Hand-over note, cable gland for armoured cable

I spent the day with a builder of flameproof control boxes for Zone 1 gas plants. He wants an explosion-proof gland that takes an armoured cable through the box wall, seals on its inner sheath, holds and earths the armour, and seals on the outer sheath. He needs 20,000 a year at a middle price.

**What it fits**
- Wall: tapped M20 x 1.5-6H. IEC 60079-1 asks for eight full turns on our thread, five of them engaged.
- Cables: inner sheath 7.5 to 10 mm, outer sheath 10.5 to 13 mm.
- Armour: steel wire of 0.9 or 1.25 mm. A few cables have braid about 0.6 mm thick or 0.2 mm steel tape.

**What it must stand**
- 30 bar from inside the box.
- An earth fault of 3 kA for one second through the armour.
- Rain and hoses, IP66, with his own sealing washer against the wall.
- -50 to +70 °C.
- Fitters who pull up to 15 N m on a spanner.

**Room**
Entries sit close together under a hood. No more than 60 mm may stand out from the wall, and no more than 30 mm across.

**On site**
- Fitters lose and mix up loose parts, so one set of parts must suit every cable.
- Two ordinary spanners of one size should do.
- Tightening mustn't twist the outer sheath.
- Soft layers in these cables flow over the years. The grip on the armour mustn't slacken when they do.
- Inspectors open the gland and look at the armour, so it has to come apart and go back together.

**Our side**
This goes to our bar-turning shop. It stocks round bar only and has little money for special tools. Assembly is by hand, without glue.

## Design

**What the wall, the cable and the blast ask**

Three jobs lie along one axis: a blast seal on the inner sheath, a clamp on the armour and a weather seal on the outer sheath. I size for somewhat more than the list: inner sheaths of 6.5 to 10.4 mm, outer sheaths of 9.5 to 14.8 mm and wires from 0.8 mm.

The loads are:
- Clamp: 15 N m on a greased 22 mm thread gives 15 / (0.15 x 0.022) = 4.5 kN.
- Blast: 3 MPa on an 18 mm bore (254 mm²) gives 0.76 kN, well below the clamp force.
- Fault: 3 kA for 1 s through the metal.

**Design decisions**

1. **Two separate screws.** An entry body goes into the wall. A sleeve screws onto it and clamps the armour. A nut screws onto the sleeve and closes the outer seal. A single nut for both would let the outer sheath decide how hard the armour is held. An inspector can also unscrew the nut and then the sleeve to get at the armour.

2. **The inner seal is a stretched lip, not a squeezed bush.** A bush with a 10.5 mm bore in an 18 mm housing must shorten by 20% to close on 7.5 mm, but by only 5% on 10 mm. At 10 mm long, that moves the clamp by about 1.5 mm from cable to cable and rests the clamp force on rubber. I use a silicone diaphragm with a 5.8 mm lip, stretched 29 to 72% by the listed cables. Its snout points into the box, so pressure pushes it onto the sheath. The cone's nose backs the rubber. Its 10.5 mm bore leaves a gap of 1.5 mm to bridge round a 7.5 mm sheath, where 11.5 mm would leave 2 mm.

3. **The armour cone stops on metal.** The cone squeezes the seal's rim by 0.4 mm, then its shoulder meets a sloping seat in the body. From there the clamp force runs through brass and armour only, so soft cable layers can flow without slackening it.

4. **Two tapers grip all the armour.**
   - A taper of 10° from the axis holds wire by itself once friction exceeds tan 10° = 0.18. Four grooves give it edges.
   - A 35° cone alone would need 0.70 and would slip back.
   - A 10° cone alone would need (1.25 - 0.2) / sin 10° = 6.0 mm of travel from the thickest wire to tape.
   - I put a short 35° taper at the wide end for braid and tape. Total travel falls to 2.6 mm, and no part has to be swapped or reversed.

5. **A separate clamping ring presses the armour.** It lies loose against a ledge in the sleeve, so the sleeve can turn while the ring stands still on the wires. Its hoop force is 4.5 kN / (2π tan 15.7°) = 2.5 kN, taking friction as low as 0.1. Over a 13 mm² section that averages nearly 200 MPa, against a yield of about 310 MPa. The ring's wall is only 0.55 mm where the long taper starts; there the body's bore must back it, which is still to be worked out.

6. **Nickel-plated brass for the turned pieces.** Behind the cone's seat, the fault path is narrowest where the entry thread's relief meets the shoulder: 17.8 mm outside, 15.5 mm inside, 60 mm². There, I²ρt / (A²c) gives about 50 K. Stainless steel would warm by some 450 K in the same section, and it turns more slowly.

7. **Fine threads keep the gland slim.** The sleeve's thread is M22 x 1 over a 19.3 mm bore, which leaves 0.74 mm under the thread root. A 1.5 mm pitch would leave 0.43 mm. At the end of the O-ring groove the body has 44 mm², so 4.5 kN pulls it with about 100 MPa.

8. **An O-ring closes the way round the outer seal.** Water could otherwise creep in along the sleeve's thread. A 20 x 1 ring sits in the body under the sleeve's smooth 22.2 mm mouth, in a space 0.75 mm deep. The mouth slides over it, so it stays covered at every armour thickness.

9. **The outer seal is wedged inward.** The silicone tube has sloping ends between matching seats. A bead in its bore, 13.2 mm across, reaches thin sheaths early. I estimate that it meets a 9.5 mm sheath after 2.6 mm of nut travel, still to be tested.

10. **The nut slips on a washer.** If the nut pressed the rubber directly, it would wind up the seal and the sheath. A brass thrust ring stands still with the seal, and the nut's flange slides on a 0.3 mm stainless washer behind it.

11. **One spanner size.** All three hexagons are 24 mm across flats. Full corners would measure 27.7 mm. Turned off to 26 mm, and 26.4 mm on the sleeve, they come out of smaller round bar.

**Making 20,000 a year**

- Entry body, sleeve and nut: turned from both ends out of round bar, flats milled, tumbled and nickel-plated. Their outside threads start with a chamfer.
- Armour cone, clamping ring and thrust ring: turned on the bar, parted off, finished from the other side, tumbled and plated. The cone's nose, spigot and shoulder are cut in one chucking so that they run true. Its tapers and grooves follow in a second.
- Inner and outer seal: compression-moulded silicone in simple moulds that part at an end face, away from the sealing bore.
- Skid washer: pierced and blanked from stainless strip in a compound die.
- Bought: one silicone O-ring, 20 x 1.

**Putting it together**

1. Roll the O-ring over the body's thread into its groove.
2. Press the inner seal onto the cone's nose, and push both into the body, snout first. The rim is tight on both, so neither falls out.
3. Lay the clamping ring over the cone.
4. Grease the thread and screw the sleeve on loosely.
5. Grease the nut's chamber. Put in the skid washer and thrust ring, then fold the outer seal in past the thread, which keeps it there.
6. Screw the nut on until the seal just touches.

**Check against the brief**

| Target | Verdict |
|---|---|
| Eight full entry turns, five engaged | Met as drawn: 12.2 mm / 1.5 = 8.1, if tolerances take off no more than 0.2 mm; five engage in a tapped wall of 10 mm or more |
| At most 60 mm out from the wall | Met: 51.5 mm plus the customer's washer, before the nut is tightened |
| At most 30 mm across | Met: 26.4 mm |
| Inner and outer sheath range | Bores fit; sealing to be tested at both ends |
| Wire of 0.9 and 1.25 mm | Long taper closes on both if the wires are cut to end at its wide end; grip to be tested |
| Braid and tape | To be tested |
| 30 bar | Brass met against 310 MPa: 3 x 7.75 / 1.15 = 20 MPa at the relief, and with the clamp force (4,500 + 760) / 44 = 120 MPa at the groove's end; inner seal to be tested |
| 3 kA for 1 s | Body about 50 K; contacts to be tested |
| IP66 | To be tested, with the customer's washer |
| -50 to +70 °C | Silicone suits it; aged seals to be tested |
| 15 N m | Not shown yet: the clamp's mean stresses lie below yield, but ring mouth, cone tip and nut are to be worked out and tested |
| No twisting of the sheath | To be tested |
| One set of parts, one spanner size | Met: no part is swapped, and all hexagons are 24 mm; braid and tape as above |
| Opening for inspection | Nut and sleeve unscrew; freeing the wedged ring to be tested |
| Grip independent of soft layers | Met: the cone seats on metal |
| Round bar, few special tools | Turned pieces met; two seal moulds and the washer's die still to be quoted |
| Middle price | Not costed |

**Trade-offs and open points**

- I can't promise the inner seal much margin above 30 bar, and if it gives way, flame reaches the gas outside. Before release the seal must hold 30 bar, or get a thicker diaphragm. The cone's close bore helps it, but shuts out inner sheaths thicker than 10.4 mm.
- Braid and tape are held on only 0.6 mm of slope, which doesn't lock by itself. Thread friction keeps it tight.
- The cone's tip has a wall of about 1 mm and may yield slightly at full torque. If it does, the wall must grow.
- On 1.25 mm wire the O-ring's crown lies only 0.7 mm past the sleeve's lead-in.
- The clamping ring can stay wedged on the wires when the sleeve comes off, and must then be eased back by its collar.
- The nut has no stop. The fitter must end about half a turn after the seal grips, yet 15 N m would press the seal with 15 / (0.15 x 0.021) = 4.8 kN. The nut still needs a limit that suits thin and thick sheaths.
- The nut's chamber still rubs on the seal's rim, so it needs its grease.

design.py (build123d, millimetres) builds the pieces and their assembly, and ends with product, the parts list, where each made piece names the folder of its shop programs. Its other words: bodies: what moves as one, the first standing still; joints: a tree, each at 0 in the pose drawn; stops: copies that meet at the end of a range; followers: pushed along until they touch; springs: their two ends; order: each copy with the way it comes from, and how far; show: about six seconds of the product at work; stands: false if it is held, hung or bolted down; mounted: what a wall, door or bench holds; comes_out: pulls right out; part_of: the larger machine; yearly: how many are made in a year; spec: the ratings, loads, sizes and flows of such a product; tools: tool points with their payload.

FILE: design.py
"""Flameproof gland M20 for armoured cable, with an inner seal, an armour clamp and an outer seal.

Each piece stands on its own z axis, which points from the enclosure toward the cable.
"""
from math import acos, cos, radians, tan

from build123d import *


# Common sizes
FLATS = 24  # spanner size, ISO 272
CORNERS_D = 26  # the hexagons' corners are turned off
HEX_SLOPE = tan(radians(30))
SEAT_SLOPE = tan(radians(30))  # the seats centre the cone and wedge the outer seal inward
TAPER = tan(radians(10))  # wedges armour wires of 0.8 to 1.25, and locks itself on them
BRAID_TAPER = tan(radians(35))  # a second taper at the wide end closes fully on braid and tape
EDGE, FINE_EDGE, ROOT_R = 0.3, 0.2, 0.5
PITCH, LEAD_IN = 1, 0.7  # both joining threads and their chamfers
CABLE_BORE = 15  # clamping ring, sleeve, outer seal and nut slide over the outer sheath

# Entry body; z = 0 is the shoulder that sits on the enclosure
ENTRY_D, ENTRY_PITCH = 20, 1.5  # gland thread M20 x 1.5 - 6g, IEC 60423
ENTRY_L, ENTRY_LEAD_IN = 15, 1.3  # for the eight of IEC 60079-1
RELIEF_D, RELIEF_L = 17.8, 1.5
BODY_HEX_L, BODY_FACE_D = 4, 23
LAND_D, LAND_END, RIB_START = 21.3, 9.9, 10.3
O_RING_BORE, O_RING_CORD = 20, 1  # seals in the sleeve's mouth, so that no water passes the outer seal by
GROOVE_D, GROOVE_START, GROOVE_END = 20.7, 10.8, 12.2  # between two plain ribs of the thread's diameter
BODY_THREAD_D, BODY_THREAD_START = 22, 12.9
BODY_END = 22
ENTRY_BORE, ENTRY_BORE_END = 15, -0.5
SWELL_BORE, SWELL_START = 16, 0.5  # room for the inner seal as a thick sheath stretches it
SEAL_BORE, SEAT_Z = 18, 5.8
CLAMP_BORE = 19.3  # guides the cone and backs the clamping ring's mouth

# Inner seal, 65 Shore A: a diaphragm whose lip stretches over inner sheaths of 6.5 to 10.4; z = 0 is its seat
LIP_BORE, LIP_D, LIP_L = 5.8, 8.6, 5
SNOUT_D, SNOUT_L = 15.2, 8  # points into the enclosure, so that an explosion presses it tighter
RIM_L, RIM_GRIP = 5.4, 0.4  # tight on the cone's nose and in the body, so that neither falls out
INNER_SQUEEZE = 0.4  # of the rim; then the cone sits on metal, whatever the cable

# Armour cone; z = 0 is the face that presses the seal's rim
CONE_BORE = 10.5  # close round a 10 mm sheath, to leave the inner seal little gap to bridge
NOSE_D, NOSE_L, NOSE_R = 14.4, 3.2, 0.5  # backs the diaphragm
SPIGOT_D, SPIGOT_L = SEAL_BORE - 0.1, 1
GUIDE_D, SHOULDER_END = CLAMP_BORE - 0.1, 2.3
CONE_D, TAPER_L = 16.1, 10
TAPER_START = SHOULDER_END + (GUIDE_D - CONE_D) / 2 / BRAID_TAPER
CONE_L = TAPER_START + TAPER_L
BITE_COUNT, BITE_PITCH, BITE_W, BITE_DEPTH = 4, 1.5, 0.5, 0.25  # grooves whose edges bite the wires
BITES = [(CONE_D - 2 * (n * BITE_PITCH * TAPER + BITE_DEPTH), TAPER_START + n * BITE_PITCH)
         for n in range(1, BITE_COUNT + 1)]

# Clamping ring; z = 0 is its mouth
RING_L = 9.6  # to spread the wedge's load
RING_MOUTH_D, RING_TAPER_D = 18.8, 18.1
COLLAR_D, COLLAR_L = 20.6, 0.8

# Sleeve; z = 0 is its mouth
SLEEVE_D, SLEEVE_BARREL_L = 23.6, 12.5
SLEEVE_L = 31  # so that it fills the nut's thread
BEVEL_D, BEVEL_L = 23.3, 0.5
SLEEVE_CORNERS_D, SLEEVE_CORNERS_START, SLEEVE_CORNERS_END = 26.4, 13, 16
NECK_D, NECK_START, NECK_END = 19.2, 17.5, 22
NUT_THREAD_D, NUT_THREAD_START = 21, 23  # M21 x 1
MOUTH_D, MOUTH_L = 22.2, 6.2  # smooth; it covers the O-ring on every armour from 1.25 down
MOUTH_LEAD_IN_D, MOUTH_LEAD_IN_L = 22.9, 0.9
SLEEVE_BORE, SLEEVE_THREAD_END = 21, 15.1
LEDGE_Z = 16  # the ledge pushes the clamping ring

# Outer seal, 55 Shore A, for outer sheaths of 9.5 to 14.8
OUTER_SEAL_D = 21  # wider than the crests of the nut's thread, which keep it in
OUTER_SEAL_L = 7  # at its rim, to lie clear of that thread
OUTER_SEAT_D, OUTER_TIP_D = 18.8, 15.6
BEAD_BORE, BEAD_TIP_L, BEAD_ROOT_L = 13.2, 0.8, 3  # a bead in the bore meets thin sheaths early
WAIST_R, WAIST_DEPTH = 0.6, 0.5
OUTER_SQUEEZE = 3  # on the thinnest sheath; the cable ends the nut's travel

# Thrust ring and skid washer
THRUST_D, THRUST_L = 19.8, 1.6  # stands still with the seal while the nut slips on the washer
WASHER_BORE, WASHER_T = 16, 0.3

# Nut; z = 0 is its mouth
NUT_D, NUT_BARREL_L, NUT_L, NUT_FACE_D, FLANGE_T = 23, 10, 15.5, 22, 1.6
NUT_THREAD_L = 5.5
CHAMBER_D, CHAMBER_END = 21.2, 11.4  # smooth and greased, for the outer seal
NUT_BORE, POCKET_START = 20, 12  # centres thrust ring and washer

# Places along the axis as sold: screwed together loosely, the sleeve about where the thickest wire stops it
SLEEVE_Z = 10
CONE_Z = SEAT_Z + RIM_L
STOP_Z = CONE_Z + SPIGOT_L + (SEAL_BORE - SPIGOT_D) / 2 * SEAT_SLOPE - INNER_SQUEEZE
RING_Z = SLEEVE_Z + LEDGE_Z - RING_L
O_RING_Z = (GROOVE_START + GROOVE_END) / 2
OUTER_SEAL_Z = SLEEVE_Z + SLEEVE_L
THRUST_Z = OUTER_SEAL_Z + OUTER_SEAL_L
WASHER_Z = THRUST_Z + THRUST_L
NUT_Z = WASHER_Z + WASHER_T + FLANGE_T - NUT_L
RING_PLAY = RING_Z - (CONE_Z + SHOULDER_END + (GUIDE_D - RING_MOUTH_D) / 2 / BRAID_TAPER)

TWIST = 5.5
AXIS_HEIGHT = SLEEVE_CORNERS_D / 2 * cos(acos(FLATS / SLEEVE_CORNERS_D) - radians(TWIST))


def rise(wide, narrow, slope):
    """The length of a slope between two diameters."""
    return (wide - narrow) / 2 * slope


def profile(*points):
    """A half section through (diameter, z) points, closed along the axis."""
    with BuildSketch(Plane.XZ) as half:
        with BuildLine():
            Polyline((0, points[0][1]), *[(d / 2, z) for d, z in points], (0, points[-1][1]), close=True)
        make_face()
    return half.sketch


def rims(builder, *places):
    """The round edges at the given (diameter, z) places."""
    return [edge for edge in builder.edges().filter_by(GeomType.CIRCLE) for d, z in places
            if abs(2 * edge.radius - d) + abs(edge.arc_center.Z - z) < 0.001]


def make_entry_body():
    stop_end = STOP_Z + rise(CLAMP_BORE, SEAL_BORE, SEAT_SLOPE)
    with BuildPart() as body:
        # Hexagon with turned corners
        with BuildSketch():
            RegularPolygon(FLATS / 2, 6, major_radius=False)
        extrude(amount=BODY_HEX_L)
        revolve(profile((FLATS, 0), (CORNERS_D, rise(CORNERS_D, FLATS, HEX_SLOPE)),
                        (CORNERS_D, BODY_HEX_L - rise(CORNERS_D, BODY_FACE_D, HEX_SLOPE)),
                        (BODY_FACE_D, BODY_HEX_L)), mode=Mode.INTERSECT)
        # Entry thread with its relief
        revolve(profile((ENTRY_D, -ENTRY_L), (ENTRY_D, -RELIEF_L), (RELIEF_D, -RELIEF_L), (RELIEF_D, 0)))
        # Land and thread for the sleeve
        revolve(profile((LAND_D, BODY_HEX_L), (LAND_D, LAND_END),
                        (BODY_THREAD_D, RIB_START), (BODY_THREAD_D, BODY_END)))
        # O-ring groove
        with BuildSketch(Plane.XY.offset(GROOVE_START)):
            Circle(FLATS / 2)
            Circle(GROOVE_D / 2, mode=Mode.SUBTRACT)
        extrude(amount=GROOVE_END - GROOVE_START, mode=Mode.SUBTRACT)
        # Cable bore, the seal's room and seat, and the cone's stop
        revolve(profile((ENTRY_BORE, -ENTRY_L), (ENTRY_BORE, ENTRY_BORE_END), (SWELL_BORE, SWELL_START),
                        (SWELL_BORE, SEAT_Z), (SEAL_BORE, SEAT_Z), (SEAL_BORE, STOP_Z),
                        (CLAMP_BORE, stop_end), (CLAMP_BORE, BODY_END)), mode=Mode.SUBTRACT)
        chamfer(rims(body, (ENTRY_D, -ENTRY_L)), ENTRY_LEAD_IN)
        chamfer(rims(body, (BODY_THREAD_D, BODY_END)), LEAD_IN)
        chamfer(rims(body, (ENTRY_BORE, -ENTRY_L), (CLAMP_BORE, BODY_END)), EDGE)
        chamfer(rims(body, (SWELL_BORE, SEAT_Z)), FINE_EDGE)
        fillet(rims(body, (LAND_D, BODY_HEX_L)), ROOT_R)
    return body.part


def make_inner_seal():
    rim_d, rim_bore, back = SEAL_BORE + RIM_GRIP, NOSE_D - RIM_GRIP, RIM_L - NOSE_L
    with BuildPart() as seal:
        # Snout and rim
        revolve(profile((LIP_D, -SNOUT_L), (SNOUT_D, 0), (rim_d, 0), (rim_d, RIM_L)))
        # Lip, the funnel that leads the cable in, and the socket for the cone's nose
        revolve(profile((LIP_BORE, -SNOUT_L), (LIP_BORE, LIP_L - SNOUT_L), (CONE_BORE, back),
                        (rim_bore, back), (rim_bore, RIM_L)), mode=Mode.SUBTRACT)
        chamfer(rims(seal, (rim_d, 0)), FINE_EDGE)
        fillet(rims(seal, (SNOUT_D, 0), (rim_bore, back)), ROOT_R)
    return seal.part


def make_armour_cone():
    shoulder = SPIGOT_L + rise(GUIDE_D, SPIGOT_D, SEAT_SLOPE)
    with BuildPart() as cone:
        # Nose, spigot, shoulder and both tapers
        revolve(profile((NOSE_D, -NOSE_L), (NOSE_D, 0), (SPIGOT_D, 0), (SPIGOT_D, SPIGOT_L),
                        (GUIDE_D, shoulder), (GUIDE_D, SHOULDER_END),
                        (CONE_D, TAPER_START), (CONE_D - 2 * TAPER_L * TAPER, CONE_L)))
        Hole(CONE_BORE / 2)
        # Grooves
        for d, z in BITES:
            with BuildSketch(Plane.XY.offset(z)):
                Circle(GUIDE_D / 2)
                Circle(d / 2, mode=Mode.SUBTRACT)
            extrude(amount=BITE_W, mode=Mode.SUBTRACT)
        fillet(rims(cone, (NOSE_D, -NOSE_L), (CONE_BORE, -NOSE_L)), NOSE_R)
        chamfer(rims(cone, (CONE_BORE, CONE_L)), FINE_EDGE)
    return cone.part


def make_clamping_ring():
    collar_z = RING_L - COLLAR_L
    taper_start = rise(RING_MOUTH_D, RING_TAPER_D, 1 / BRAID_TAPER)
    taper_end = taper_start + rise(RING_TAPER_D, CABLE_BORE, 1 / TAPER)
    with BuildPart() as ring:
        # Barrel and collar
        revolve(profile((GUIDE_D, 0), (GUIDE_D, collar_z), (COLLAR_D, collar_z), (COLLAR_D, RING_L)))
        # Bore with both tapers
        revolve(profile((RING_MOUTH_D, 0), (RING_TAPER_D, taper_start), (CABLE_BORE, taper_end), (CABLE_BORE, RING_L)),
                mode=Mode.SUBTRACT)
        chamfer(rims(ring, (COLLAR_D, RING_L), (CABLE_BORE, RING_L)), FINE_EDGE)
    return ring.part


def make_o_ring():
    with BuildPart() as ring:
        Torus((GROOVE_D + MOUTH_D) / 4, O_RING_CORD / 2)  # as stretched into its groove
    return ring.part


def make_sleeve():
    seat_start = SLEEVE_L - rise(OUTER_SEAT_D, CABLE_BORE, SEAT_SLOPE)
    with BuildPart() as sleeve:
        # Hexagon with turned corners, sloping down to the neck
        with BuildSketch(Plane.XY.offset(SLEEVE_BARREL_L)):
            RegularPolygon(FLATS / 2, 6, major_radius=False)
        extrude(amount=NECK_START - SLEEVE_BARREL_L)
        revolve(profile((SLEEVE_D, SLEEVE_BARREL_L), (SLEEVE_CORNERS_D, SLEEVE_CORNERS_START),
                        (SLEEVE_CORNERS_D, SLEEVE_CORNERS_END), (NECK_D, NECK_START)), mode=Mode.INTERSECT)
        # Barrel
        revolve(profile((BEVEL_D, 0), (SLEEVE_D, BEVEL_L), (SLEEVE_D, SLEEVE_BARREL_L)))
        # Neck and thread for the nut
        revolve(profile((NECK_D, NECK_START), (NECK_D, NECK_END),
                        (NUT_THREAD_D, NUT_THREAD_START), (NUT_THREAD_D, SLEEVE_L)))
        # Smooth mouth with its lead-in
        revolve(profile((MOUTH_LEAD_IN_D, 0), (MOUTH_D, MOUTH_LEAD_IN_L), (MOUTH_D, MOUTH_L)), mode=Mode.SUBTRACT)
        # Inside thread and the collar's room
        for d, depth in (BODY_THREAD_D, SLEEVE_THREAD_END), (SLEEVE_BORE, LEDGE_Z):
            with BuildSketch():
                Circle(d / 2)
            extrude(amount=depth, mode=Mode.SUBTRACT)
        # Cable bore and seat for the outer seal
        revolve(profile((CABLE_BORE, LEDGE_Z), (CABLE_BORE, seat_start), (OUTER_SEAT_D, SLEEVE_L)), mode=Mode.SUBTRACT)
        chamfer(rims(sleeve, (NUT_THREAD_D, SLEEVE_L)), LEAD_IN)
        chamfer(rims(sleeve, (CABLE_BORE, LEDGE_Z)), EDGE)
        fillet(rims(sleeve, (NECK_D, NECK_START)), ROOT_R)
    return sleeve.part


def make_outer_seal():
    tip, middle = rise(OUTER_SEAT_D, OUTER_TIP_D, SEAT_SLOPE), OUTER_SEAL_L / 2
    with BuildPart() as seal:
        revolve(profile((OUTER_TIP_D, -tip), (OUTER_SEAT_D, 0), (OUTER_SEAL_D, 0), (OUTER_SEAL_D, OUTER_SEAL_L),
                        (OUTER_SEAT_D, OUTER_SEAL_L), (OUTER_TIP_D, OUTER_SEAL_L + tip)))
        chamfer(rims(seal, (OUTER_SEAL_D, 0), (OUTER_SEAL_D, OUTER_SEAL_L)), LEAD_IN)
        # Bore with its bead
        revolve(profile((CABLE_BORE, -tip), (CABLE_BORE, middle - BEAD_ROOT_L / 2),
                        (BEAD_BORE, middle - BEAD_TIP_L / 2), (BEAD_BORE, middle + BEAD_TIP_L / 2),
                        (CABLE_BORE, middle + BEAD_ROOT_L / 2), (CABLE_BORE, OUTER_SEAL_L + tip)), mode=Mode.SUBTRACT)
        # Waist
        with Locations((0, 0, middle)):
            Torus(OUTER_SEAL_D / 2 - WAIST_DEPTH + WAIST_R, WAIST_R, mode=Mode.SUBTRACT)
    return seal.part


def make_thrust_ring():
    seat_end = rise(OUTER_SEAT_D, CABLE_BORE, SEAT_SLOPE)
    with BuildPart() as ring:
        with BuildSketch():
            Circle(THRUST_D / 2)
        extrude(amount=THRUST_L)
        # Seat for the outer seal, and bore
        revolve(profile((OUTER_SEAT_D, 0), (CABLE_BORE, seat_end), (CABLE_BORE, THRUST_L)), mode=Mode.SUBTRACT)
        chamfer(rims(ring, (THRUST_D, THRUST_L), (CABLE_BORE, THRUST_L)), FINE_EDGE)
    return ring.part


def make_skid_washer():
    with BuildPart() as washer:
        with BuildSketch():
            Circle(THRUST_D / 2)
            Circle(WASHER_BORE / 2, mode=Mode.SUBTRACT)
        extrude(amount=WASHER_T)
    return washer.part


def make_nut():
    with BuildPart() as nut:
        # Hexagon with turned corners
        with BuildSketch(Plane.XY.offset(NUT_BARREL_L)):
            RegularPolygon(FLATS / 2, 6, major_radius=False)
        extrude(amount=NUT_L - NUT_BARREL_L)
        revolve(profile((FLATS, NUT_BARREL_L), (CORNERS_D, NUT_BARREL_L + rise(CORNERS_D, FLATS, HEX_SLOPE)),
                        (CORNERS_D, NUT_L - rise(CORNERS_D, NUT_FACE_D, HEX_SLOPE)),
                        (NUT_FACE_D, NUT_L)), mode=Mode.INTERSECT)
        # Barrel
        with BuildSketch():
            Circle(NUT_D / 2)
        extrude(amount=NUT_BARREL_L)
        # Inside thread, the seal's chamber and the thrust ring's pocket
        revolve(profile((NUT_THREAD_D, 0), (NUT_THREAD_D, NUT_THREAD_L), (CHAMBER_D, NUT_THREAD_L),
                        (CHAMBER_D, CHAMBER_END), (NUT_BORE, POCKET_START), (NUT_BORE, NUT_L - FLANGE_T)),
                mode=Mode.SUBTRACT)
        Hole(CABLE_BORE / 2)
        chamfer(rims(nut, (NUT_D, 0), (CABLE_BORE, NUT_L)), EDGE)
    return nut.part


if __name__ == "__main__":
    lying = Location((0, 0, AXIS_HEIGHT), (0, -90, 90 - TWIST))
    assembly = Compound(children=[
        lying * make_entry_body(),  # Entry body-1
        lying * Location((0, 0, SEAT_Z)) * make_inner_seal(),  # Inner seal-1
        lying * Location((0, 0, CONE_Z)) * make_armour_cone(),  # Armour cone-1
        lying * Location((0, 0, RING_Z)) * make_clamping_ring(),  # Clamping ring-1
        lying * Location((0, 0, O_RING_Z)) * make_o_ring(),  # O-ring-1
        lying * Location((0, 0, SLEEVE_Z)) * make_sleeve(),  # Sleeve-1
        lying * Location((0, 0, OUTER_SEAL_Z)) * make_outer_seal(),  # Outer seal-1
        lying * Location((0, 0, THRUST_Z)) * make_thrust_ring(),  # Thrust ring-1
        lying * Location((0, 0, WASHER_Z)) * make_skid_washer(),  # Skid washer-1
        lying * Location((0, 0, NUT_Z), (0, 0, 2 * TWIST)) * make_nut(),  # Nut-1
    ])


def thread(male, d, pitch, start, end):
    return {"male": male, "d": d, "pitch": pitch, "from": [0, 0, start], "to": [0, 0, end]}


def on_axis(z):
    return [-z, 0, AXIS_HEIGHT]


def turn(travel):
    """The degrees through which a joining thread turns over a travel."""
    return round(360 * travel / PITCH)


BRASS = {"material": "brass C360", "finish": "nickel"}
SILICONE = {"material": "silicone", "finish": "#869c8a rubber"}
ON_AXIS = {"at": on_axis(0), "axis": [1, 0, 0]}
SLEEVE_TIGHT, NUT_TIGHT = turn(RING_PLAY + INNER_SQUEEZE), turn(OUTER_SQUEEZE)

product = {
    "name": "Flameproof gland for armoured cable, M20",
    "yearly": 20000,
    "pieces": {
        "Entry body": {"folder": "entry_body", **BRASS, "threads": [
            thread(True, ENTRY_D, ENTRY_PITCH, -ENTRY_L, -RELIEF_L),
            thread(True, BODY_THREAD_D, PITCH, BODY_THREAD_START, BODY_END)]},
        "Inner seal": {"folder": "inner_seal", **SILICONE},
        "Armour cone": {"folder": "armour_cone", **BRASS},
        "Clamping ring": {"folder": "clamping_ring", **BRASS},
        "O-ring": {"bought": f"ORING {O_RING_BORE}x{O_RING_CORD}", "material": "silicone", "finish": "black rubber"},
        "Sleeve": {"folder": "sleeve", **BRASS, "threads": [
            thread(False, BODY_THREAD_D, PITCH, MOUTH_L, SLEEVE_THREAD_END),
            thread(True, NUT_THREAD_D, PITCH, NUT_THREAD_START, SLEEVE_L)]},
        "Outer seal": {"folder": "outer_seal", **SILICONE},
        "Thrust ring": {"folder": "thrust_ring", **BRASS},
        "Skid washer": {"folder": "skid_washer", "material": "stainless steel 304", "finish": "stainless steel"},
        "Nut": {"folder": "nut", **BRASS, "threads": [thread(False, NUT_THREAD_D, PITCH, 0, NUT_THREAD_L)]},
    },
    "bodies": {
        "body": ["Entry body-1", "Inner seal-1", "O-ring-1"],
        "cone": ["Armour cone-1"],
        # Ring and seal only lie against the sleeve; on a cable they move along with it but don't turn
        "sleeve": ["Sleeve-1", "Clamping ring-1", "Outer seal-1"],
        "thrust": ["Thrust ring-1", "Skid washer-1"],
        "nut": ["Nut-1"],
    },
    # Cone and thrust ring also lift out, once sleeve or nut is off
    "joints": [
        {"name": "sleeve", "type": "screw", "on": "body", "moves": "sleeve", **ON_AXIS, "pitch": PITCH,
         "range": [turn(SLEEVE_Z - BODY_END - PITCH), SLEEVE_TIGHT], "comes_out": True},
        {"name": "cone", "type": "slide", "on": "body", "moves": "cone", **ON_AXIS, "range": [0, INNER_SQUEEZE]},
        {"name": "nut", "type": "screw", "on": "sleeve", "moves": "nut", **ON_AXIS, "pitch": PITCH,
         "range": [turn(NUT_Z - OUTER_SEAL_Z - PITCH), NUT_TIGHT], "comes_out": True},
        {"name": "thrust", "type": "slide", "on": "sleeve", "moves": "thrust", **ON_AXIS, "range": [0, OUTER_SQUEEZE]},
    ],
    "followers": [
        {"joint": "cone", "between": ["Armour cone-1", "Clamping ring-1"], "toward": -1},
        {"joint": "thrust", "between": ["Skid washer-1", "Nut-1"], "toward": -1},
    ],
    # Rubber seals, at their free length as sold: squeezed end to end, they push back
    "springs": [
        {"copy": "Inner seal-1", "from": ["body", on_axis(SEAT_Z)], "to": ["cone", on_axis(CONE_Z)]},
        {"copy": "Outer seal-1", "from": ["sleeve", on_axis(OUTER_SEAL_Z)], "to": ["thrust", on_axis(THRUST_Z)]},
    ],
    "stops": [{"joint": "cone", "at": INNER_SQUEEZE, "between": ["Armour cone-1", "Entry body-1"]}],
    # O-ring and outer seal are flexed past their threads, and sleeve and nut are screwed on
    "order": [
        {"put": ["Entry body-1"]},
        {"put": ["O-ring-1"], "from": [-1, 0, 0], "travel": 20},
        {"group": "cone", "steps": [
            {"put": ["Armour cone-1"]},
            {"put": ["Inner seal-1"], "from": [1, 0, 0], "travel": 20}]},
        {"put": ["@cone"], "from": [-1, 0, 0], "travel": 30},
        {"put": ["Clamping ring-1"], "from": [-1, 0, 0], "travel": 20},
        {"put": ["Sleeve-1"], "from": [-1, 0, 0], "travel": 20},
        {"group": "nut", "steps": [
            {"put": ["Nut-1"]},
            {"put": ["Skid washer-1"], "from": [1, 0, 0], "travel": 20},
            {"put": ["Thrust ring-1"], "from": [1, 0, 0], "travel": 20},
            {"put": ["Outer seal-1"], "from": [1, 0, 0], "travel": 20}]},
        {"put": ["@nut"], "from": [-1, 0, 0], "travel": 20},
    ],
    "show": [
        {"move": {"sleeve": SLEEVE_TIGHT}, "seconds": 2},
        {"move": {"nut": NUT_TIGHT}, "seconds": 2},
        {"move": {"nut": 0}, "seconds": 1},
        {"move": {"sleeve": 0}, "seconds": 1},
    ],
    "stands": False,
    "mounted": ["Entry body-1"],
    "part_of": "flameproof enclosure",
    "spec": {
        "mates": [["Entry body-1", "gland M20"]],
        # The nut is slackened before the sleeve
        "swap": {"pull": [-1, 0, 0], "grip": "Sleeve-1", "release": "sleeve", "live": False, "tools": True},
        "volts": 1000, "hz": 50, "ka": 3,  # the cable's voltage, and the earth fault that its armour passes on
        "ip": 66,  # tightened on a cable, and with a sealing washer (an accessory) under the shoulder
        "size": [ENTRY_L + NUT_Z + NUT_L, SLEEVE_CORNERS_D, None],
        "grams": 109,
        "loads": [{"in": "Entry body-1", "bar": 30}, {"joint": "sleeve", "newton_metres": 15},
                  {"joint": "nut", "newton_metres": 15}],
        # The hand works through a spanner
        "work": [{"drive": "sleeve", "by": "hand", "out": "cone", "travel": INNER_SQUEEZE},
                 {"drive": "nut", "by": "hand", "out": "thrust", "travel": OUTER_SQUEEZE}],
    },
}
